Hello,

We build optical distribution frames for telephone exchanges and data rooms. We need a pull-out tray that splices and terminates 24 fibres. Our crews are losing time on trays where one repair disturbs every other fibre. We expect to take 100,000 a year, supplied empty.

The tray slides in the frame's side grooves. They are 3.6 mm high and 306 mm apart root to root, with 297 mm clear between the strips that carry them. A sprung finger in each groove's roof, with a nose 6 mm long centred 19 mm behind the strips' front edge, keeps a tray home. Trays sit at 30 mm pitch. Their front faces stand 22.5 mm ahead of the strips, with 210 mm free behind the face. Handles may reach 20 mm forward and 360 mm across. The door is 55 mm in front of the face, and all patch cords run off to the left.

Each tray takes 24 SC simplex adapters (IEC 61754-4), pressed in by hand: body 12.8 x 9.3 x 27.5 mm, with a 22 x 3 mm flange halfway along. Plugs on both sides measure 45 mm from ferrule tip to boot end, and the tips meet at the flange. Cords are 3 mm thick. Splice sleeves are 60 mm long and 2.4 to 3.0 mm across; at least eight places must also take 40 mm ones. The fibres arrive in two 3 mm tubes of twelve, from the side or the rear. No fibre or cord may bend tighter than 30 mm.

Splicing is done on a shelf. The technician must reach any splice with both hands free and no tools, and no catch may need more than 20 N. Plugs go in with 20 N, and people will pull on one handle with 30 N. We need space to write down the 24 circuits. An empty tray should weigh under 400 g. Service is indoors, 0 to 60 °C, in UL94 V-0 material.

The maker will be a general plastics and metal firm, with moulding, pressing, folding, machining, printing and painting, and the usual suppliers of castings, springs, fasteners, rubber and film.

Regards

The designer's answer:

**What the frame and the fibres demand**

The hard limits are 297 mm between the strips, 30 mm of pitch and 55 mm to the door. The load cases are a 20 N plug push at any seat, a 30 N pull on one handle, and fingers on the catches. Dimensions below are x from the middle, y back from the front face and z up from the underside.

**Design decisions**

1. **Two storeys of twelve ports.** Twenty-four seats 13.2 mm wide in one row need 317 mm before any dividers, and only 297 mm is free. Two rows of 9.3 mm adapters, two floors and a lid add up to about 24 mm, which fits the pitch. Each storey is 12 mm high. The top of the lid lies at 25.5 mm and the tallest hook at 25.7 mm.

2. **Seats slanted 30° to the left.** The flange centre is 9.1 mm behind the face.
   - Straight seats put the cord 45 + 30 + 1.5 - 9.1 = 67 mm in front, through the door.
   - At 30° the reach is 45 cos 30° + 30 (1 - sin 30°) + 1.5 - 9.1 = 46 mm.
   - At 45° the same seats and dividers need a 27 mm pitch, or 323 mm for twelve, which is too wide.

   At 30° the pitch is 22 mm. Neighbouring flanges lie 11 mm apart along the adapters, so their ears can overlap inside a divider 5.85 mm wide. The slant also points light away from whoever faces the tray.

3. **Upper storey hinged at the rear.** A lift-off deck needs a hand or a place to lie, and drags its tube about. A hinged deck swings 109° and leans on two heels of the base, past upright, so both hands are free. Each storey has its own tube, splices and seats, so no fibre crosses the hinge. The upper tube enters at a side notch. The lower one enters through a 20 mm gap in the rear wall beside either heel.

4. **Pivots that snap in.** The deck's 3 mm pins sit in 3.3 mm bores. Each bore opens forward and up at 50° through a 2.6 mm mouth, and a slit lets the prong beside it give. Two keys of the base enter the deck's corner blocks with 0.4 mm of play fore and aft. While the deck is shut, a pull on a plug therefore cannot draw the pins out through the mouths.

5. **Plastic, not sheet metal.** Two floors and a lid of 290 x 181 mm in 1 mm aluminium already weigh 425 g, and in 0.5 mm steel 618 g. Flame-retardant ABS with a 2 mm base floor and a 1.5 mm deck and lid is 262 cm³ before openings, about 300 g. The design mass with walls and seats is 337 g.

6. **Grooves that hold the adapters.** The flange ears stand in upright grooves 3.2 mm wide. Half of a 20 N push, 10 N, acts 2.4 mm from the root of a 1.2 mm end wall, which draft thins to 1.1 mm at mid-height. Over the 9.3 mm height of the flange, neglecting the floor's support, that gives 6 x 24 / (9.3 x 1.1²) = 13 MPa, against roughly 40 MPa at yield. Small nibs lap the flange by 0.17 mm at each end, so an adapter presses in and stays.

7. **Splices two high.** Twelve sleeves side by side at 4 mm pitch take 48 mm of depth, which the fibre needs for turning. Six slots of two take less. The three rear slots are 4 mm apart and also take 40 mm sleeves. The three front slots are 8 mm apart and grip near the ends of 60 mm sleeves.

8. **A fibre track with wide ends.** Two curved walls at each end, of 49.5 and 55 mm centreline radius, guide the coils. Tabs hold the fibre down, bridges take ties, and 3 mm clips lead a tube round each rear corner. The upper side walls run straight to 74 mm behind the face, past seat 12's boot and pigtail, and only then turn in to the finger notches. A wall slanting in from 43 mm would pass 2 mm from the axis of that boot's end. The notches are 55 mm long, and their 21 mm openings let a tube in at a 30 mm radius.

9. **Catches of the same plastic.** Two hooks of the base hold the deck's front with a lap of 0.8 mm. Each arm is 1.5 mm thick and 11.75 mm long, so release strains it 1.5 x 1.5 x 0.8 / 11.75² = 1.3%; our limit for repeated use is 1.6%. The lid's hooks are 2.1 mm thick with a 1.0 mm lap. On a rigid floor they would reach 2.7%, so each stands on a tongue cut free from the deck, which takes most of the movement. Stops limit how far a finger can bend either kind. The catches' stops, 1.1 mm off, still allow about 1.5 mm at the barb, or 2.4%, and must come closer.

10. **Rails, stops and handles.** The rails are 2.5 mm thick and 305 mm across, which leaves 0.5 mm a side at 20 °C. The frame's finger drops between two bumps 0.9 mm high, and blocks stop the tray 22.5 mm behind its face. A curved horn at each front corner is the handle. A 30 N pull acts 13 mm from its root: 397 N·mm on a section 24 mm high and about 2.35 mm thick gives 18 MPa.

11. **A base that spans its rails.** Its front track wall is a beam 2 mm thick and 12 mm high over the middle 180 mm. It runs on to the sides 7 mm high, where pigtails cross.

12. **A lid that also steadies the plugs.** Three rear tongues go under lugs and two hooks hold the front. The hooks stand 72 mm left and 82 mm right of the middle, so each comes between two boots. With both at 78.5 mm, the left one would stand 2.3 mm from the axis of seat 2's boot. A trough 240 mm long stiffens the lid and stands over the inner plugs of eleven upper seats; the twelfth lies beyond its end. A shallow panel takes the record label.

**Making the pieces at 100,000 a year**

- **Base:** injection moulded, fed in the middle of its underside. Steel rises through a floor window under every tab and hook. Only the hinge hooks need slides, one short one a side.
- **Deck:** injection moulded without slides. The pins form between the two mould halves through open forks. The feed is in front of the splice holder, so its stub clears the lower splices.
- **Splice holder:** injection moulded with an edge gate, 200,000 a year. The leaning teeth form through windows in the plate.
- **Cover:** injection moulded, fed under the trough between the two middle plugs, where the gate mark neither shows nor presses.
- **Label:** flame-retardant polycarbonate film, 0.25 mm thick, cut from the roll on a steel-rule die.

The mouldings have 0.5° of draft, and 3° where steel shuts on steel. Gates are trimmed flush, except for the deck's 1.2 mm stub, and no flash may stay in a fibre's path. Only the film and the moulding compound are bought in; the user adds adapters, pigtails, sleeves and ties.

**Putting it together**

1. Tuck one splice holder under the base's front lip and press it down behind.
2. Fit the other to the deck in the same way.
3. Hold the deck 50° open, push its pins into the mouths, then close it onto its hooks.
4. Slip the lid's tongues under the lugs and press the front down.
5. Stick on the label.

**Check against the brief**

| Target | Verdict |
|---|---|
| 24 SC seats, pressed in | Met: 13.2 mm wide; insertion force to be tested |
| 45 mm plugs inside | Met at the lid's hooks, which stand between boots, and at the side walls, which run straight past seat 12. Open at lower seat 11: a catch stands 2.8 mm from its boot's axis, so we must ask the buyer how thick the boots are, and move the catch to the right if they would touch it |
| Door at 55 mm | Met: 46 mm |
| 30 mm pitch | Met: 25.7 mm. The loaded front edge may sag an estimated 1 to 1.65 mm; creep to be tested |
| 210 mm behind the face | Met: 184 mm |
| Handles 20 mm forward, 360 mm across | Met: 13.1 and 325.5 mm |
| Grooves and sprung finger | Height met: 3.4 mm over the bumps. Width open: by 60 °C the rails grow 305 x 0.00008 x 40 = 1 mm and a steel frame 0.15 mm, so only 0.15 mm of play is left for moulding tolerance. Rails and runners must be made narrower; feel to be tested |
| 24 sleeves, eight places for 40 mm | Met: 24 and 12 |
| 3 mm tubes, side or rear | Met: the upper tube enters at the side, the lower one at the rear |
| 30 mm bend radius | Track walls met, 48.7 mm or more. Beside seat 12 a 0.9 mm pigtail has 4 mm to a straight side wall, so it turns at 4 / (1 - cos 30°) = 30 mm with nothing to spare: to be checked. Missed at the middle splice slots, an estimated 26 to 27 mm. The track must grow rearward into the 26 mm still free (210 - 184) until these fibres also turn at 30 mm; the depth has to be worked out, and adds weight. The model that follows doesn't have the longer track yet, and this holds up its release |
| Both hands free, no tools | Met: the open deck leans 19° past upright, and a sleeve under another is reached by lifting that one out |
| One repair not to disturb every other fibre | Partly shown: the other storey's twelve have their own track, but the eleven in the same track may shift. To be tried on a filled tray |
| Catches under 20 N | Estimated 6 to 7 N each; to be tested |
| 20 N plug, 30 N handle | Met by calculation, 13 and 18 MPa; to be tested |
| Record of 24 circuits | Met: 130 x 60 mm label |
| 400 g | Met as modelled: 337 g. With the full 26 mm of extra depth it scales to 337 x 207 / 181 = 385 g, to be checked once the depth is fixed |
| V-0, 0 to 60 °C | V-0 grade chosen for the mouldings; rating at the 0.95 mm teeth and under the lid's dents, 0.8 mm, to be tested, as are the snaps at both temperatures. Plain PET film would not be V-0, so the label is polycarbonate film, to be bought with a V-0 rating at its own 0.25 mm |

Two more points stay open. The open deck is no handle: 6 N on its front edge puts 6 x 177 / (2 x 7.6) = 70 N on each hinge hook, about where it is estimated to yield. A deck 26 mm deeper would make that 6 x 203 / (2 x 7.6) = 80 N, so before release the hooks must be made stronger, or the heels reach further back, and both be worked out again with the track. Cords left in the upper row also need slack, because that edge swings on a 177 mm radius and ends 2 x 177 x sin 54.7° = 289 mm away. We must ask the buyer whether the cords allow it.

design.py (build123d, millimetres) builds the pieces and their assembly, and ends with product, the parts list, where each made piece names the folder of its shop programs. Its other words: bodies: what moves as one, the first standing still; joins: how the copies of a body hold; joints: a tree, each at 0 in the pose drawn; after: joints that move first; holds_by: the pair that keeps a setting, or hand, or load; stops: copies that meet at the end of a range; order: each copy with the way it comes from, and how far; show: about six seconds of the product at work; beside: lies by the product; part_of: the larger machine; limbs: a latch, tab or flap that bends as part of its piece; yearly: how many are made in a year; spec: the ratings, loads, sizes and flows of such a product; turn: leaves its place by turning; tools: tool points with their payload.

FILE: design.py
"""24-core fibre splice and termination tray: two hinged storeys and a cover.

Each storey has its own cable tube, twelve splices and twelve SC seats, so no fibre crosses the hinge.
"""
from functools import cache
from math import asin, atan2, cos, degrees, hypot, radians, sin, tan

from build123d import *


# All mouldings: x = 0 is the middle, y = 0 the front face, z = 0 the underside
WALL, THIN, PLAY, FIT = 1.5, 1.2, 0.3, 0.1
DRAFT, SHUT_OFF, ROOT_R = 0.5, 3, 0.4
HALF, DEPTH, STOREY = 145, 181, 12
RIM = STOREY + WALL

# Seats for SC simplex adapters, IEC 61754-4: body 12.8 x 9.3, flange 22 x 3
SEATS, PITCH, SLANT, FIRST_X = 12, 22, 30, -141.7
SEAT_W, FLANGE_W, GROOVE_W, GROOVE_AT = 13.2, 22.4, 3.2, 5
ADAPTER_H, NIB_W, NIB_RIB, NIB_TIP = 9.3, 1.6, 0.22, 0.37  # a rib at each end of the groove snaps over the flange
DIVIDER_W, STAGGER = PITCH * cos(radians(SLANT)) - SEAT_W, PITCH * sin(radians(SLANT))
NOSE_X = DIVIDER_W / 2 / cos(radians(SLANT))
NOSE_W, NOSE_R, BLOCK_Y = 5, 0.8, 27.5
SCALLOP_X, SCALLOP_Y, SCALLOP_R = 13, 5.3, 10
STRIP_X, STRIP_Y, STRIP_H, FINGER_W = 137, (27, 36.5), 0.8, 4

# Fibre track; an arc is the x of its centre, its radius and half its angle
TRACK_Y, OUTER_ARC, INNER_ARC = 107, (63, 49.5, 59), (31, 55, 35.5)
STRAIGHT_L, FRONT_Y, REAR_Y = 125, 64.5, 159
WINDOW_W, WINDOW_Y = 91, 141
NOTCH = [(HALF, 74), (133, 91), (131.5, 101.5), (133, 112), (HALF, 129.5)]  # it starts behind the last seat's boot and its pigtail's bend
TAB_W, TAB_L, TAB_R, TAB_BITE = 8, 15, 3.6, 0.35
TAB_IN_X, TAB_OUT_X, TAB_REAR_X, TAB_SIDE_BACK = 38.5, 48.5, 44.5, 5
ARC_TABS = [(OUTER_ARC, 31, -14.5), (INNER_ARC, 0, 16), (INNER_ARC, 29, -17.5)]  # angle, length outward
OUTER_TAB_AT, OUTER_TAB_L = 50, 19
BRIDGES, FRONT_BRIDGE, BRIDGE_R, BRIDGE_T = [(24, 171, 0), (69, 159.5, 0), (130, 138.5, 105)], (69, 63.5), 2.6, 1.3
CLIP_AT, CLIP_GAP, CLIP_W, CLIP_H, CLIP_BARB = (127, 158, 135), 3, 3.5, 7, 0.2  # clips lead a fibre tube of 3 round each rear corner
PEGS, PEG_D, PEG_H = [(-16, 172), (-7, 172)], 2.5, 3.5
SLOTS, SLOT_W = [(0, 134.5, 0, 11), (11, 130, -38, 7.5), (-11, 130, 38, 7.5)], 1.6  # x, y, angle, length

# Splice holder: six slots, two sleeves high, for twelve heat-shrink sleeves of 60 x 2.4 to 3; the three rear slots also take those 40 long
HOLDER_Y, HOLDER_R, HOLDER_PLAN = 82.5, 0.9, [(15, 0), (18.5, 2), (29, 2), (29, 38.5), (19.5, 38.5), (16, 42)]
TOOTH_Y, TOOTH_PITCH, TOOTH_T, TOOTH_W, TOOTH_H = 2, 4, 0.95, 6.5, 9
INNER_X, OUTER_X, BAY_T = 11, 24, 2
BAY_PLACES, FRONT_SLOTS, REAR_PLACES = (0, 2, 4), (1, 3, 5), (6, 7, 8, 9)  # in pitches
KNEE_Z, LEAN, LEAD_H, LEAD_W = 3, 0.42, 0.8, 0.5  # the teeth lean in over their slot and spring on the upper sleeve
SPLIT_W = 1  # a tooth between two slots is split, and each half leans over one of them
HALF_TOOTH_X = (TOOTH_W + SPLIT_W) / 4
SADDLE, SADDLE_H = (2, 1), 2.5  # two saddles in each slot lift the sleeves to where the teeth can give
KEEPER_W, KEEPER_H, KEEPER_LIP, KEEPER_BARB = 6.5, 6.5, 1.1, 0.65  # the holder is tucked under a low lip in front, and a tall hook snaps over it behind
LIP_W, KEEPER_HEAD_W = 6.3, 5.8  # at their barbs; both widen downward into the holder's notches
KEEPER_FRONT, KEEPER_REAR = 1.5, TOOTH_Y + REAR_PLACES[-1] * TOOTH_PITCH - TOOTH_T / 2 + THIN

# Sides and hinge
FORK_X, FORK_W, FORK_Y, FORK_TAIL = 141.7, 4, 167.5, 1
FORK_IN = FORK_X - FORK_W / 2 - THIN
FRONT_SIDE, REAR_SIDE = [(HALF, BLOCK_Y), *NOTCH[:2]], [*NOTCH[3:], (HALF, FORK_Y + WALL / 2)]  # the side walls, which end at the forks
PIVOT_Y, PIVOT_Z, PIN_D = 177, 5.5, 3
AXIS_Z = STOREY + PIVOT_Z
POST_R, POST_HEAD, POST_FOOT = 5, (1.4, -0.8), (-5.5, 7)  # the post hooks over the pin from behind; from the pivot
MOUTH, FUNNEL, MOUTH_SLOPE, SLIT_Y, SLIT_Z = 2.6, 4.2, 50, (-1.4, -0.2), 3  # a slit frees the prong that shuts the hook's mouth
BACK_H, LOW_H, EDGE_BREAK = 11.3, 10.7, 0.7  # the deck's broken rear edge swings clear of the base's rear wall and of what is LOW_H high
HEEL_X, HEEL_Y, BRACE_X = 126, 183, 136.8  # the open deck leans on a heel beside each post
HEEL_BACK, HEEL_DOWN = HEEL_Y - FIT - PIVOT_Y, AXIS_Z - BACK_H  # the heel's drafted top edge, from the pivot
OPEN = 90 + DRAFT + degrees(atan2(HEEL_DOWN, HEEL_BACK) - asin((DEPTH - FIT / 2 - PIVOT_Y) / hypot(HEEL_BACK, HEEL_DOWN)))
KEY_X, KEY_Y, KEY_T, KEY_LEAD, KEY_PLAY = 140, (18, 24), 2, 0.8, 0.4  # keys in the corner blocks take the plugs' force off hinge and catches

# Catches hold the deck on the base; hooks and lugs hold the cover on the deck
CATCH_BARB, HOOK_BARB, HEAD, RAMP, LIFT, RELEASE = 1, 1.2, 1.4, 1.1, 0.25, 6.3  # LIFT is the play under a barb
CATCH_STOP_GAP, CATCH_STOP_L, HOOK_STOP_GAP = 0.9, 7, 1.3  # stops that keep a finger from overbending them
CATCH_X, CATCH_Y, CATCH_W, CATCH_HEAD, CATCH_HOLE = 122, 43.7, 6.5, 2.2, (8, 6)
CATCH_T, CATCH_FOOT, CATCH_LEAD = 1.5, 10, 0.5  # the ramp runs on past the shank's face by CATCH_LEAD
HOOK_XS, HOOK_Y, HOOK_W, HOOK_T = (-72, 82), 48.7, 5.5, 2.1  # each hook stands between two boots
TONGUE_W, TONGUE_Y, TONGUE_R = 14, (44.3, 51), 2
TONGUE_RIB_W, TONGUE_RIB_Y = 10.5, 60  # a U-shaped rib under each hook's tongue
STUB_Y, STUB_D = 74, 5  # the stub of the deck's sprue, clear of the lower splices
LUG_XS, LUG_W, LUG_L, LUG_R = (-111, 0, 111), 5.5, 2.8, 1
DIMPLES = [(-102.5, 12, 7), (-84, 142, 3.5)]  # x, y, diameter

# Base; its rails run in the frame maker's own grooves
BASE_FLOOR = 2
BEAM_X, BEAM_T, SILL_H, SILL_R = 90, 2, 7, 0.8  # the front track wall is a beam from rail to rail; pigtails cross its low ends
ENTRY_X = 106  # the lower storey's tube comes in through the rear wall, between here and either heel
LOW_TAB_XS, LOW_OUTER_TAB_AT = (TAB_REAR_X, 92), 20
RUNNER_X, RAIL_X, RAIL_Y, RAIL_Z, RAIL_T, RAIL_R = 148, 152.5, (1, 163), 5.5, 2.5, 2
BUMP_YS, BUMP_R, BUMP_H = (36.5, 47, 148), 2, 0.9  # the frame's spring catch drops between the front two; the last warns of the rail's end
STOP_X, STOP_Y, STOP_W = 154.5, (17.5, 22.5), 2.5
CHEEK_T, CHEEK_Y = 2.2, 23.5
GRIP_LEFT_Y, GRIP_RIGHT_Y, GRIP_END_Y = 80, 84, 122  # the right finger hole leaves a floor under the last seat's pigtail
HORN_X, HORN_R, HORN_T, HORN_ARC, BEAD_D = 147, 12, 2.6, 84, 5
FLARE_R = 9  # where the rail runs into the horn and braces it

# Cover
COVER_Y, COVER_R = 6, 0.8
PANEL, PANEL_Y, PANEL_DEEP = (131, 120), 102.5, 0.3
SMALL_PANEL, SMALL_PANEL_AT = (51, 20.5), (98, 91)
DENTS, DENT_D, DENT_DEEP = (100.5, 90.5), 5.5, 0.4
TROUGH_L, TROUGH_W, TROUGH_Y, TROUGH_DEEP = 240, 18, 28.5, 1.6
HOOK_POCKET, LUG_POCKET = (11, 7, 4.5), (12, 3.1, 2)  # width, length of the ledge, length of the opening
LUG_LAP, SPUR_X = 1.8, 137  # spurs behind the deck's corner blocks keep the cover from sliding out from under the lugs
LABEL, LABEL_T = (130, 60), 0.25

UPRIGHT = (Align.CENTER, Align.CENTER, Align.MIN)


def pair(x, y, angle=0):
    """A place on the right and its mirror image on the left."""
    return [Location((x, y, 0), angle), Location((-x, y, 0), 180 - angle)]


def patch(x0, x1, y0, y1, mode=Mode.ADD):
    """A rectangle by its sides."""
    Polygon((x0, y0), (x1, y0), (x1, y1), (x0, y1), align=None, mode=mode)


def drafted(plan, z0, z1, angle=DRAFT):
    """A plan raised from z0 to z1, all its sides leaning in."""
    prisms = [Solid.extrude(Pos(0, 0, z0) * face, (0, 0, z1 - z0)) for face in plan.faces()]
    return Part([p.draft([f for f in p.faces() if abs(f.normal_at().Z) < 0.5], Plane.XY.offset(z0), angle) for p in prisms])


def window(length, width, height, radius=0):
    """The room under an overhang along +x, through which the mould's steel rises."""
    spread = FIT + height * tan(radians(SHUT_OFF))
    with BuildSketch() as plan:
        patch(-WALL, length + spread, -width / 2 - spread, width / 2 + spread)
        if radius:
            fillet(plan.vertices().group_by(Axis.X)[-1], radius + spread)
    with BuildPart() as room:
        add(drafted(plan, 0, height, SHUT_OFF))
        split(bisect_by=Plane((0, 0, 0), z_dir=(1, 0, -tan(radians(DRAFT)))))
    return room.part


@cache
def tab(length=TAB_L, width=TAB_W, top=STOREY, radius=TAB_R, thick=WALL):
    """A tab along +x from the middle of a wall, and its window."""
    with BuildPart() as leaf:
        with BuildSketch(Plane.XY.offset(top - thick)) as plan:
            patch(0, length, -width / 2, width / 2)
            fillet(plan.vertices().group_by(Axis.X)[-1], radius)
        extrude(amount=thick)
    return leaf.part, Pos(TAB_BITE, 0) * window(length - TAB_BITE, width, top - thick, radius)


@cache
def hook(width, catch, barb, thick=WALL, head=HEAD, foot=None, lead=0):
    """An upright hook, its barb toward +x at the height catch, and its window; their sides share one taper, on which the mould shuts."""
    tip, top, lean, run = barb + catch * tan(radians(DRAFT)), catch + head, tan(radians(SHUT_OFF)), barb + lead
    side = [(foot / 2 + FIT, 0), (foot / 2, BASE_FLOOR), (width / 2, STOREY)] if foot else [(width / 2 + catch * lean, 0)]
    side.append((side[-1][0] - (top - side[-1][1]) * lean, top))
    span = 2 * (side[0][0] + FIT)
    with BuildPart() as taper:
        with BuildSketch(Plane.YZ):
            Polygon(*side, *[(-y, z) for y, z in side[::-1]], align=None)
        extrude(amount=span, both=True)
    with BuildSketch() as plan:
        patch(-thick, tip + PLAY, -span / 2, span / 2)
    with BuildPart() as post:
        add(drafted(plan, 0, top))
        with BuildSketch(Plane.XZ):
            Polygon((-2 * thick, 0), (tip, 0), (tip, top - RAMP * run / barb), (tip - run, top), (-2 * thick, top), align=None)
        extrude(amount=span, both=True, mode=Mode.INTERSECT)
        add(taper.part, mode=Mode.INTERSECT)
    return post.part, window(tip + catch / 6, span, catch) & taper.part


@cache
def bridge(floor):
    """An arch over the floor for a cable tie 2.5 wide, and its window."""
    with BuildPart() as arch:
        with BuildSketch(Plane.XY.offset(floor)):
            with Locations((BRIDGE_R, 0)):
                Circle(BRIDGE_T)
            patch(0, BRIDGE_R, -2 * BRIDGE_T, 2 * BRIDGE_T, Mode.SUBTRACT)
        revolve(axis=Axis((0, 0, floor), (0, -1, 0)), revolution_arc=180)
    with BuildSketch() as plan:
        Rectangle(4 * BRIDGE_R, 2 * (BRIDGE_T + PLAY))
    with BuildPart() as room:
        with BuildSketch(Plane.XZ):
            with Locations((0, floor)):
                Circle(BRIDGE_R)
            patch(-BRIDGE_R, BRIDGE_R, 0, floor)
            patch(-2 * BRIDGE_R, 2 * BRIDGE_R, -BRIDGE_R, 0, Mode.SUBTRACT)
        extrude(amount=BRIDGE_R, both=True)
        add(drafted(plan, 0, STOREY, SHUT_OFF), mode=Mode.INTERSECT)
    return arch.part, room.part


def storey_overhangs(floor, outer_tab_at):
    """The tabs, bridges, tube clips and holder's keepers of either storey, each with its places."""
    return [
        *[(tab(abs(length)), pair(x + r * cos(radians(a)), TRACK_Y + r * sin(radians(a)), a + 180 * (length < 0)))
          for (x, r, _), angle, length in [*ARC_TABS, (OUTER_ARC, outer_tab_at, OUTER_TAB_L)] for a in {angle, -angle}],
        (tab(), pair(TAB_IN_X, REAR_Y, -90) + pair(TAB_IN_X, FRONT_Y, 90) + pair(TAB_OUT_X, FRONT_Y, -90)),
        (bridge(floor), [p for at in BRIDGES for p in pair(*at)]),
        (hook(CLIP_W, floor + CLIP_H, CLIP_BARB, THIN), [p * Rot(0, 0, a) * Pos(-CLIP_GAP / 2, 0) for p in pair(*CLIP_AT) for a in (90, -90)]),
        (hook(LIP_W, floor + THIN + LIFT, KEEPER_LIP), [Location((0, HOLDER_Y + KEEPER_FRONT - FIT, 0), 90)]),
        (hook(KEEPER_HEAD_W, floor + KEEPER_H + LIFT, KEEPER_BARB, THIN), [Location((0, HOLDER_Y + KEEPER_REAR + FIT, 0), -90)]),
    ]


def base_overhangs():
    return storey_overhangs(BASE_FLOOR, LOW_OUTER_TAB_AT) + [
        (tab(top=LOW_H), [p for x in LOW_TAB_XS for p in pair(x, DEPTH - WALL / 2, -90)]),
        (hook(CATCH_W, RIM + LIFT, CATCH_BARB, CATCH_T, CATCH_HEAD, CATCH_FOOT, CATCH_LEAD), pair(CATCH_X, CATCH_Y, 90)),
    ]


def deck_overhangs():
    along = (Vector(NOTCH[1]) - Vector(NOTCH[0])).normalized()
    inward = along.rotate(Axis.Z, 90)
    root = Vector(NOTCH[1]) - along * TAB_SIDE_BACK + inward * WALL / 2
    return storey_overhangs(WALL, OUTER_TAB_AT) + [
        (tab(), pair(TAB_REAR_X, DEPTH - WALL / 2, -90) + pair(root.X, root.Y, degrees(atan2(inward.Y, inward.X)))),
        (bridge(WALL), pair(*FRONT_BRIDGE)),
        (tab(LUG_L + WALL / 2, LUG_W, RIM, LUG_R, WALL - LIFT), [Location((x, DEPTH - WALL / 2, 0), -90) for x in LUG_XS]),
        (hook(HOOK_W, STOREY + LIFT, HOOK_BARB, HOOK_T), [Location((x, HOOK_Y, 0), 90) for x in HOOK_XS]),
    ]


def shapes(overhangs):
    return [place * shape for (shape, _), places in overhangs for place in places]


def windows(overhangs):
    return [place * room for (_, room), places in overhangs for place in places]


def dividers(first, last):
    """The dividers' noses, y along the adapters; 0 and SEATS are the corner blocks."""
    return [Location((FIRST_X + i * PITCH, 0, 0), -SLANT) for i in range(first, last + 1)]


def flanges():
    """The middle of each adapter's flange."""
    return [place * Pos(-(DIVIDER_W + SEAT_W) / 2, GROOVE_AT) for place in dividers(1, SEATS)]


def seat_plan():
    """Hollow dividers and corner blocks, with the grooves that take the adapters' flanges."""
    left, right, lean = FIRST_X + NOSE_X, FIRST_X + SEATS * PITCH - NOSE_X, BLOCK_Y * tan(radians(SLANT))
    side, housing, rear_groove = DIVIDER_W / 2, GROOVE_W / 2 + THIN, GROOVE_AT + STAGGER
    with BuildSketch() as plan:
        Polygon((-HALF, 0), (left, 0), (left + lean, BLOCK_Y), (-HALF, BLOCK_Y), align=None)
        Polygon((right, 0), (HALF, 0), (HALF, BLOCK_Y), (right + lean, BLOCK_Y), align=None)
        offset(amount=-WALL, kind=Kind.INTERSECTION, mode=Mode.SUBTRACT)
        with Locations(dividers(0, 0)):
            patch(-side, side, rear_groove - housing, rear_groove + housing)
        with Locations(dividers(SEATS, SEATS)):
            patch(-side, side, -side, GROOVE_AT + housing)
        with Locations(dividers(1, SEATS - 1)):
            patch(-side, side, -side, rear_groove + housing)
            patch(THIN - side, side - THIN, GROOVE_AT + housing, rear_groove - housing, Mode.SUBTRACT)
        with Locations(flanges()):
            Rectangle(FLANGE_W, GROOVE_W, mode=Mode.SUBTRACT)
        patch(-HALF, HALF, -PITCH, 0, Mode.SUBTRACT)
        with Locations([(left + i * PITCH - NOSE_W, 0) for i in range(1, SEATS + 1)]):
            patch(-NOSE_W, 0, 0, NOSE_W, Mode.SUBTRACT)
        fillet([v for v in plan.vertices().group_by(Axis.Y)[0] if abs(v.X) < HALF - WALL], NOSE_R)
    return plan.sketch


def nibs(floor):
    """The ribs that hold the adapters down; their tips are small enough to strip from the mould."""
    z = floor + ADAPTER_H
    with BuildPart() as nib:
        with BuildSketch(Plane.XZ):
            Polygon((-PLAY, 0), (NIB_RIB, 0), (NIB_RIB - FIT, z - FIT), (NIB_TIP, z + 2 * FIT), (0, STOREY), (-PLAY, STOREY), align=None)
        extrude(amount=NIB_W / 2, both=True)
    return [place * Rot(0, 0, a) * Pos(-FLANGE_W / 2, 0) * nib.part for place in flanges() for a in (0, 180)]


def floor_openings():
    """Scallops between the dividers, the long window, and three slots."""
    with BuildSketch() as scallop:
        Polygon((0, 0), (NOSE_X + PITCH - NOSE_W + NOSE_R, 0), (SCALLOP_X, SCALLOP_Y), (NOSE_X + SCALLOP_Y * tan(radians(SLANT)) - NOSE_R, SCALLOP_Y), align=None)
        fillet(scallop.vertices().sort_by_distance((SCALLOP_X, SCALLOP_Y))[0], SCALLOP_R)
    with BuildSketch() as plan:
        with Locations([(FIRST_X + i * PITCH, 0) for i in range(SEATS)]):
            add(scallop.sketch)
        patch(-WINDOW_W / 2, WINDOW_W / 2, WINDOW_Y, REAR_Y - WALL / 2)
        for x, y, angle, length in SLOTS:
            with Locations((x, y)):
                SlotOverall(length, SLOT_W, rotation=angle)
    return plan.sketch


def notches():
    """The finger notch in each side, where the upper storey's tube comes in."""
    with BuildSketch() as plan:
        with BuildLine():
            Polyline(NOTCH[3], NOTCH[4], NOTCH[0], NOTCH[1])
            ThreePointArc(NOTCH[1:4])
        make_face()
        mirror(about=Plane.YZ)
    return plan.sketch


def storey(plan, floor, straight_ys, side_walls):
    """Either storey on its floor's plan and thickness: track walls, side walls, seats and pegs."""
    with BuildSketch() as track:
        for x, r, half_angle in (OUTER_ARC, INNER_ARC):
            SlotArc(Edge.make_circle(r, Plane((x, TRACK_Y, 0)), -half_angle, half_angle), WALL)
        mirror(about=Plane.YZ)
        with Locations([(0, y) for y in straight_ys]):
            SlotOverall(STRAIGHT_L, WALL)
    with BuildSketch() as walls:
        for path in side_walls:
            with BuildLine():
                Polyline(path)
                offset(amount=WALL, side=Side.LEFT, kind=Kind.INTERSECTION)
            make_face()
        mirror(about=Plane.YZ)
        add(seat_plan())
    with BuildPart() as body:
        add(drafted(plan, 0, floor))
        add(drafted(track, 0, STOREY))
        fillet(body.edges(Select.NEW).filter_by_position(Axis.Z, floor - FIT, floor + FIT), ROOT_R)
        add(drafted(floor_openings(), 0, 2 * floor, -DRAFT), mode=Mode.SUBTRACT)
        with BuildSketch(Plane.XY.offset(floor)):  # the rim round the adapters' beds
            with Locations(dividers(1, SEATS - 1)):
                patch(-FINGER_W / 2, FINGER_W / 2, GROOVE_AT + STAGGER + (GROOVE_W + THIN) / 2, STRIP_Y[1])
            patch(-STRIP_X, STRIP_X, *STRIP_Y)
        extrude(amount=STRIP_H)
        add([drafted(walls, 0, STOREY), *nibs(floor)])
        with Locations([(x, y, floor) for x, y in PEGS]):
            Cone(PEG_D / 2, PEG_D / 2 - FIT, PEG_H, align=UPRIGHT)
    return body.part


def rail_windows():
    """The room under each rail, and the slot that cores out its runner."""
    place, length = Pos(HALF - 2 * FIT, sum(RAIL_Y) / 2), RAIL_Y[1] - RAIL_Y[0]
    horn_back = Pos(HORN_X, -HORN_R) * Solid.make_cone(HORN_R + HORN_T - 2 * FIT, HORN_R + HORN_T - FIT, RAIL_Z)
    under = place * Pos(0, -WALL) * window(STOP_X - HALF + FLARE_R / 2, length + 1.5 * FLARE_R - 2 * WALL, RAIL_Z) - horn_back
    slot = place * window(WALL, length - 3 * WALL, STOREY - WALL)
    return [under, slot, under.mirror(Plane.YZ), slot.mirror(Plane.YZ)]

def socket():
    """The right hinge post's bore, its mouth, which faces forward and up, and the slit behind its prong."""
    r = (PIN_D + PLAY) / 2
    lip = r * cos(asin(MOUTH / 2 / r)) + 2 * FIT
    with BuildPart() as room:
        with BuildSketch(Plane.YZ.offset(FORK_X)), Locations((PIVOT_Y, AXIS_Z)):
            Circle(r)
            patch(*SLIT_Y, SLIT_Z - AXIS_Z, 0)
            Polygon((0, -MOUTH / 2), (lip, -MOUTH / 2), (POST_R, -FUNNEL / 2), (POST_R, FUNNEL / 2), (lip, MOUTH / 2), (0, MOUTH / 2),
                    align=None, rotation=180 - MOUTH_SLOPE)
        extrude(amount=FORK_W / 2, both=True)
    return room.part

def hinge_post():
    """The right post, with its heel and the brace that ties both to the side wall."""
    front, rear = (PIVOT_Y + y for y in POST_FOOT)
    with BuildSketch() as plan:
        patch(FORK_X - (FORK_W - PLAY) / 2, FORK_X + (FORK_W - PLAY) / 2, front - WALL, rear + WALL)
    with BuildSketch() as heel:
        patch(HEEL_X, FORK_X, DEPTH - WALL, HEEL_Y)
    with BuildSketch() as brace:
        patch(BRACE_X, BRACE_X + WALL, FORK_Y - WALL, DEPTH)
        patch(BRACE_X, HALF - WALL / 2, FORK_Y - WALL, FORK_Y)
    with BuildPart() as post:
        with BuildSketch(Plane.YZ.offset(FORK_X)):
            y, z = PIVOT_Y + POST_HEAD[0], AXIS_Z + POST_HEAD[1]
            with BuildLine():
                sides = Polyline((y - POST_R, z), (front, 0), (rear, 0), (y + POST_R, z))
                ThreePointArc(sides @ 1, (y, z + POST_R), sides @ 0)
            make_face()
        extrude(amount=FORK_W, both=True)
        add(drafted(plan, 0, 2 * STOREY), mode=Mode.INTERSECT)
        add(socket(), mode=Mode.SUBTRACT)
        add([drafted(heel, 0, BACK_H), drafted(brace, 0, LOW_H)])
    return post.part


def base_side():
    """The right side wall, runner, rail, stop, cheek and horn."""
    mid_r, end = HORN_R + HORN_T / 2, radians(HORN_ARC)
    curve = Edge.make_circle(mid_r, Plane((HORN_X, -HORN_R, 0)), 90 - HORN_ARC, 90)
    with BuildSketch() as horn:
        SlotArc(curve, HORN_T)
        with Locations((HORN_X + mid_r * sin(end), mid_r * cos(end) - HORN_R)):
            Circle(BEAD_D / 2)
        patch(HALF + PLAY, HALF + PLAY + CHEEK_T, 0, CHEEK_Y)
    with BuildSketch() as wall:
        patch(HALF - WALL, HALF, 0, FORK_Y)
        patch(HALF, HORN_X - WALL / 2, 0, HORN_T)
    with BuildSketch() as runner:
        patch(HALF - WALL / 2, RUNNER_X, *RAIL_Y)
        patch(HALF, STOP_X, STOP_Y[1] - STOP_W, STOP_Y[1])
        patch(STOP_X - STOP_W, STOP_X, *STOP_Y)
    with BuildSketch() as rail:
        patch(HALF, RAIL_X, *RAIL_Y)
        fillet(rail.vertices().sort_by_distance((RAIL_X, RAIL_Y[1]))[0], RAIL_R)
        SlotArc(curve, HORN_T - PLAY)
        fillet(rail.vertices().sort_by_distance((RAIL_X, RAIL_Y[0]))[0], FLARE_R)
    with BuildPart() as side:
        add([drafted(horn, 0, 2 * STOREY), drafted(wall, 0, STOREY)])
        add([drafted(runner, RAIL_Z, STOREY), drafted(rail, RAIL_Z, RAIL_Z + RAIL_T)])
        with BuildSketch(Plane.YZ.offset(HALF)):
            with Locations([(y, RAIL_Z + RAIL_T + BUMP_H - BUMP_R) for y in BUMP_YS]):
                Circle(BUMP_R)
            patch(*RAIL_Y, 0, RAIL_Z + RAIL_T - PLAY, Mode.SUBTRACT)
        extrude(amount=RAIL_X - HALF - PLAY)
    return side.part


def make_base():
    with BuildSketch() as grips:
        patch(WALL / 2 - HALF, 0, GRIP_LEFT_Y, GRIP_END_Y)
        patch(0, HALF - WALL / 2, GRIP_RIGHT_Y, GRIP_END_Y)
        add(notches(), mode=Mode.INTERSECT)
    with BuildSketch() as floor:
        patch(-HALF, HALF, 0, DEPTH)
        add(grips.sketch, mode=Mode.SUBTRACT)
    with BuildSketch() as back, Locations((0, DEPTH - WALL / 2)):
        SlotOverall(2 * ENTRY_X, WALL)
    with BuildSketch() as beam, Locations((0, FRONT_Y)):
        SlotOverall(2 * BEAM_X, BEAM_T)
    with BuildSketch() as sill:
        patch(BEAM_X - BEAM_T, HALF - WALL / 2, FRONT_Y - BEAM_T / 2, FRONT_Y + BEAM_T / 2)
    with BuildSketch() as key:
        patch(KEY_X - KEY_T / 2, KEY_X + KEY_T / 2, *KEY_Y)
    with BuildSketch() as ribs:
        patch(KEY_X - KEY_T / 2, KEY_X + KEY_T / 2, KEY_Y[0], BLOCK_Y - WALL / 2)
        face = CATCH_Y - CATCH_T - CATCH_STOP_GAP
        patch(CATCH_X - WALL / 2, CATCH_X + WALL / 2, face - CATCH_STOP_L, face)
    with BuildPart() as base:
        add(drafted(sill, 0, SILL_H))
        fillet(base.edges().group_by(Axis.Z)[-1].filter_by(Axis.X), SILL_R)
        add(drafted(key, 0, RIM + KEY_LEAD))
        chamfer(base.edges().group_by(Axis.Z)[-1].filter_by(Axis.X), KEY_LEAD)
        add([drafted(ribs, 0, STOREY - PLAY), base_side(), hinge_post()])
        mirror(about=Plane.YZ)
        add(storey(floor, BASE_FLOOR, [REAR_Y], [REAR_SIDE]))  # the lower track is like the upper one, but has the base's own straight walls in front
        add([drafted(beam, 0, STOREY), drafted(back, 0, BACK_H), *shapes(base_overhangs())])
        add(windows(base_overhangs()) + rail_windows(), mode=Mode.SUBTRACT)
    return base.part


def hinge_windows():
    """The room under each pivot pin, and that which breaks the deck's rear edge."""
    with BuildPart() as room:
        with BuildSketch():
            Rectangle(FORK_W + PLAY, PIN_D + 3 * PLAY)
        with BuildSketch(Plane.XY.offset(PIVOT_Z)):
            Rectangle(FORK_W + PLAY / 2, PIN_D + PLAY)
        loft(ruled=True)
    with BuildPart() as edge:
        with BuildSketch(Plane.YZ):
            Polygon((DEPTH - EDGE_BREAK, 0), (DEPTH + WALL, 0), (DEPTH + PLAY, EDGE_BREAK + PLAY), align=None)
        extrude(amount=FORK_X, both=True)
    return [edge.part, *(place * room.part for place in pair(FORK_X, PIVOT_Y))]


def make_deck():
    with BuildSketch() as tongue_slot:
        with BuildLine():
            x0, x1, (y0, y1) = -TONGUE_W / 2, TONGUE_W / 2, TONGUE_Y
            FilletPolyline((x0, y1), (x0, y0), (x1, y0), (x1, y1), radius=TONGUE_R)
            offset(amount=THIN, side=Side.LEFT)
        make_face()
    with BuildSketch() as floor:
        patch(0, HALF, 0, DEPTH)
        patch(FORK_IN + THIN / 2, HALF, FORK_Y + WALL / 2, DEPTH, Mode.SUBTRACT)
        with Locations((CATCH_X, CATCH_Y + PLAY - CATCH_HOLE[1] / 2)):
            Rectangle(*CATCH_HOLE, mode=Mode.SUBTRACT)
        patch(KEY_X - KEY_T / 2 - PLAY, KEY_X + KEY_T / 2 + PLAY, KEY_Y[0] - KEY_PLAY, KEY_Y[1] + KEY_PLAY, Mode.SUBTRACT)
        mirror(about=Plane.YZ)
        with Locations([(x, 0) for x in HOOK_XS]):
            add(tongue_slot.sketch, mode=Mode.SUBTRACT)
        add(notches(), mode=Mode.SUBTRACT)
    with BuildSketch() as back:
        patch(0, FORK_IN, DEPTH - WALL, DEPTH)
        patch(FORK_IN, HALF, FORK_Y, DEPTH)
        patch(FORK_X, HALF, DEPTH, DEPTH + FORK_TAIL)
        patch(FORK_X - FORK_W / 2, FORK_X + FORK_W / 2, FORK_Y + WALL, DEPTH + FORK_TAIL, Mode.SUBTRACT)
        mirror(about=Plane.YZ)
    with BuildPart() as deck:
        add([storey(floor, WALL, [FRONT_Y, REAR_Y], [FRONT_SIDE, REAR_SIDE]), drafted(back, 0, RIM), *shapes(deck_overhangs())])
        add(windows(deck_overhangs()) + hinge_windows(), mode=Mode.SUBTRACT)
        with BuildSketch():
            with Locations([Location((x, HOOK_Y, 0), 90) for x in HOOK_XS]):
                patch(-HOOK_T, TONGUE_RIB_Y - HOOK_Y, -TONGUE_RIB_W / 2, TONGUE_RIB_W / 2)
                patch(0, TONGUE_RIB_Y - HOOK_Y, WALL - TONGUE_RIB_W / 2, TONGUE_RIB_W / 2 - WALL, Mode.SUBTRACT)
            with Locations((0, STUB_Y)):
                Circle(STUB_D / 2)
        extrude(amount=-THIN)
        with Locations((FORK_X, PIVOT_Y, PIVOT_Z), (-FORK_X, PIVOT_Y, PIVOT_Z)):
            Cylinder(PIN_D / 2, FORK_W + THIN, rotation=(0, 90, 0))
        with BuildSketch(Plane.XY.offset(WALL)):
            for x, y, d in DIMPLES:
                with Locations((x, y)):
                    Circle(d / 2)
        extrude(amount=-PLAY, mode=Mode.SUBTRACT)
    return deck.part


@cache
def tooth(width):
    """A holder's tooth that leans toward +y, and the window under it; their sides share one taper."""
    face = [(TOOTH_T / 2, 0), (TOOTH_T / 2 + KNEE_Z * tan(radians(DRAFT)), KNEE_Z), (TOOTH_T / 2 + LEAN, TOOTH_H - LEAD_H)]
    blade = [*face, (TOOTH_T / 2 + LEAN - LEAD_W, TOOTH_H), (LEAN + FIT / 2 - TOOTH_T / 2, TOOTH_H), *[(y - TOOTH_T, z) for y, z in face[1::-1]]]
    room = [(TOOTH_PITCH / 2 + LEAD_W + FIT, 0), (TOOTH_PITCH / 2 + FIT, TOOTH_H - LEAD_H), *face[::-1]]
    with BuildSketch() as plan:
        Rectangle(width, 2 * TOOTH_PITCH)
    parts = []
    for outline in (blade, room):
        with BuildPart() as part:
            with BuildSketch(Plane.YZ):
                Polygon(*outline, align=None)
            extrude(amount=width, both=True)
            add(drafted(plan, 0, TOOTH_H, SHUT_OFF), mode=Mode.INTERSECT)
        parts.append(part.part)
    return parts


def holder_overhangs():
    """The teeth: a pair at each end of a front slot, and split ones along the rear slots."""
    def places(x, place, way):
        return [Location((side * x, TOOTH_Y + place * TOOTH_PITCH, 0), 90 - 90 * way) for side in (1, -1)]
    return [(tooth(TOOTH_W), [p for i in FRONT_SLOTS for way in (1, -1) for p in places(OUTER_X, i - way / 2, way)]),
            (tooth((TOOTH_W - SPLIT_W) / 2), [p for i in REAR_PLACES for way in (1, -1) for p in places(INNER_X + way * HALF_TOOTH_X, i, way * (-1) ** i)])]


def make_splice_holder():
    with BuildSketch() as plate:
        Polygon(*HOLDER_PLAN, *[(-x, y) for x, y in HOLDER_PLAN[::-1]], align=None)
        fillet(plate.vertices(), HOLDER_R)
        for y0, y1 in ((0, KEEPER_FRONT), (KEEPER_REAR, DEPTH)):
            patch(-KEEPER_W / 2 - 2 * FIT, KEEPER_W / 2 + 2 * FIT, y0, y1, Mode.SUBTRACT)
    with BuildSketch() as bays, Locations([(x, TOOTH_Y + i * TOOTH_PITCH) for i in BAY_PLACES for x in (INNER_X, -INNER_X)]):
        Rectangle(TOOTH_W, BAY_T)
    with BuildSketch() as saddles:
        slots = [*FRONT_SLOTS, *(i + 0.5 for i in REAR_PLACES[:-1])]
        with Locations([(INNER_X + (-1) ** k * HALF_TOOTH_X, TOOTH_Y + i * TOOTH_PITCH) for k, i in enumerate(slots)]):
            Rectangle(*SADDLE)
        mirror(about=Plane.YZ)
    with BuildSketch() as strike:
        patch(-KEEPER_W / 2, KEEPER_W / 2, KEEPER_REAR - THIN, KEEPER_REAR)
    with BuildPart() as holder:
        add(drafted(bays, 0, TOOTH_H, SHUT_OFF))
        add(drafted(plate, 0, THIN))
        fillet(holder.edges(Select.NEW).filter_by_position(Axis.Z, THIN - FIT, THIN + FIT), ROOT_R)
        add([drafted(strike, 0, KEEPER_H), drafted(saddles, 0, SADDLE_H), *shapes(holder_overhangs())])
        add(windows(holder_overhangs()), mode=Mode.SUBTRACT)
    return holder.part


def trough(length, z, deep):
    """The cover's round-bottomed channel, which keeps the connectors down."""
    with BuildPart() as body:
        with BuildSketch(Plane.YZ):
            with BuildLine():
                arc = ThreePointArc((TROUGH_Y - TROUGH_W / 2, z), (TROUGH_Y, z - deep), (TROUGH_Y + TROUGH_W / 2, z))
                Line(arc @ 1, arc @ 0)
            make_face()
        extrude(amount=length / 2, both=True)
    return body.part


def make_cover():
    pockets = [([Location((x, HOOK_Y + PLAY, 0), -90) for x in HOOK_XS], HOOK_POCKET),
               ([Location((x, DEPTH - WALL - LUG_L + LUG_LAP, 0), 90) for x in LUG_XS], LUG_POCKET)]
    with BuildSketch() as plan:
        patch(0, HALF, COVER_Y, DEPTH - WALL - FIT)
        patch(FORK_IN - PLAY, HALF, FORK_Y - PLAY, DEPTH, Mode.SUBTRACT)
        mirror(about=Plane.YZ)
        fillet(plan.vertices(), COVER_R)
    with BuildPart() as cover:
        add(drafted(plan, 0, WALL))
        add(trough(TROUGH_L + 2 * WALL, 0, WALL))
        add(trough(TROUGH_L, WALL, TROUGH_DEEP), mode=Mode.SUBTRACT)
        with BuildSketch(Plane.XY.offset(WALL)):
            with Locations((0, PANEL_Y)):
                Rectangle(*PANEL)
            with Locations(pair(*SMALL_PANEL_AT)):
                Rectangle(*SMALL_PANEL)
        extrude(amount=-PANEL_DEEP, mode=Mode.SUBTRACT)
        fillet(cover.edges(Select.LAST).group_by(Axis.Z)[0], PANEL_DEEP / 2)
        with Locations((0, PANEL_Y, WALL - PANEL_DEEP - DENT_DEEP)), GridLocations(*DENTS, 2, 2):
            Cone(DENT_D / 3, DENT_D / 2, DENT_DEEP, align=UPRIGHT, mode=Mode.SUBTRACT)
        for places, (width, ledge, opening) in pockets:  # sunk ledges, which lie under the deck's hooks and lugs
            with BuildSketch(), Locations(places):
                patch(-ledge - THIN, 0, -width / 2 - THIN, width / 2 + THIN)
            extrude(amount=-WALL)
            with BuildSketch(), Locations(places):
                patch(-ledge, opening, -width / 2, width / 2)
            extrude(amount=WALL, mode=Mode.SUBTRACT)
        with BuildSketch():  # the spurs and the hooks' stops
            patch(SPUR_X, HALF - WALL - PLAY, BLOCK_Y + PLAY, BLOCK_Y + PLAY + THIN)
            mirror(about=Plane.YZ)
            with Locations(pockets[0][0]):
                patch(PLAY + HOOK_T + HOOK_STOP_GAP, HOOK_POCKET[2] + THIN, -HOOK_W / 2, HOOK_W / 2)
        extrude(amount=-WALL)
    return cover.part


def make_label():
    with BuildPart() as label:
        with BuildSketch():
            Rectangle(*LABEL)
        extrude(amount=LABEL_T)
    return label.part


def tucked_in(copy, z):
    """A holder goes front first under its lip, and is then pressed down behind."""
    return {"put": [copy], "turn": {"at": [0, HOLDER_Y, z], "axis": [1, 0, 0], "angle": 13}, "path": [[0, 1.6, 0.3], [0, 0, 30]]}


if __name__ == "__main__":
    holder = make_splice_holder()
    taken_off = Location((-HALF - 35, HALF, WALL), 90)
    assembly = Compound(children=[
        Location((0, 0, 0)) * make_base(),  # Base-1
        Location((0, 0, STOREY)) * make_deck(),  # Deck-1
        Location((0, HOLDER_Y, STOREY + WALL)) * holder,  # Splice holder-1
        Location((0, HOLDER_Y, BASE_FLOOR)) * holder,  # Splice holder-2
        taken_off * make_cover(),  # Cover-1
        taken_off * Location((0, PANEL_Y, WALL - PANEL_DEEP)) * make_label(),  # Label-1
    ])

GREEN, CATCHES = "#45ad8c plastic", {"left catch": -CATCH_X, "right catch": CATCH_X}
product = {
    "name": "24-core fibre splice and termination tray",
    "yearly": 100000,
    "part_of": "optical distribution frame",
    "pieces": {
        "Base": {"folder": "base", "material": "ABS V0", "finish": GREEN},
        "Deck": {"folder": "deck", "material": "ABS V0", "finish": GREEN},
        "Splice holder": {"folder": "splice_holder", "material": "ABS V0", "finish": GREEN},
        "Cover": {"folder": "cover", "material": "ABS V0", "finish": "#b4cde6 plastic"},
        "Label": {"folder": "label", "material": "PC V0", "finish": "white plastic"},
    },
    "bodies": {"base": ["Base-1", "Splice holder-2"], "deck": ["Deck-1", "Splice holder-1"]},
    "beside": ["Cover-1", "Label-1"],
    # the deck's snap is that of its pivots in their hooks, in which it goes on turning
    "joins": [["Splice holder-2", "Base-1", "snap"], ["Splice holder-1", "Deck-1", "snap"], ["Deck-1", "Base-1", "snap"], ["Label-1", "Cover-1", "glue"]],
    "limbs": [{"name": name, "of": "Base-1", "at": [x, CATCH_Y - CATCH_T / 2, BASE_FLOOR], "axis": [1, 0, 0], "range": [0, RELEASE],
               "box": [[x - CATCH_W, CATCH_Y - CATCH_T - PLAY, BASE_FLOOR + FIT], [x + CATCH_W, CATCH_Y + 2 * CATCH_BARB, RIM + 2 * CATCH_HEAD]]} for name, x in CATCHES.items()],
    "joints": [{"name": "deck", "type": "hinge", "on": "base", "moves": "deck", "at": [0, PIVOT_Y, AXIS_Z], "axis": [-1, 0, 0],
                "range": [0, OPEN], "after": dict.fromkeys(CATCHES, RELEASE), "holds_by": "hand"}],  # shut, the catches hold it; open, it leans on the heels, past upright
    "stops": [{"joint": "deck", "at": angle, "between": ["Deck-1", "Base-1"]} for angle in (0, OPEN)],
    "order": [
        {"put": ["Base-1"]},
        tucked_in("Splice holder-2", BASE_FLOOR),
        {"group": "deck", "steps": [{"put": ["Deck-1"]}, tucked_in("Splice holder-1", STOREY + WALL)]},
        {"put": ["@deck"], "turn": {"at": [0, PIVOT_Y, AXIS_Z], "axis": [-1, 0, 0], "angle": MOUTH_SLOPE},  # pushed into the hooks' mouths, then shut
         "path": [[0, -2 * PIN_D * cos(radians(MOUTH_SLOPE)), 2 * PIN_D * sin(radians(MOUTH_SLOPE))], [0, 0, 30]]},
        {"put": ["Cover-1"], "from": [0, 0, 1], "travel": 30},
        {"put": ["Label-1"], "from": [0, 0, 1], "travel": 30},
    ],
    "show": [
        {"move": dict.fromkeys(CATCHES, RELEASE), "seconds": 0.5},
        {"move": {"deck": OPEN}, "seconds": 2.5},
        {"move": {"deck": 0}, "seconds": 2.5},
        {"move": dict.fromkeys(CATCHES, 0), "seconds": 0.5},
    ],
    "spec": {
        "mates": [["Deck-1", "SC simplex adapter seat"], ["Base-1", "SC simplex adapter seat"], ["Base-1", "distribution frame groove"]],
        "swap": {"pull": [0, -1, 0], "grip": "Base-1", "tools": False},
        "loads": [{"on": "Base-1", "newtons": 30, "way": [0, -1, 0], "at": [HORN_X + HORN_R, -HORN_R / 2, STOREY]},  # a pull on one horn
                  {"on": "Deck-1", "newtons": 20, "way": [sin(radians(SLANT)), cos(radians(SLANT)), 0],  # an SC plug pushed home
                   "at": [FIRST_X + SEATS * PITCH + GROOVE_W, GROOVE_AT, STOREY * 1.5]}],
        "watts": 0,
        "grams": 337,
    },
}
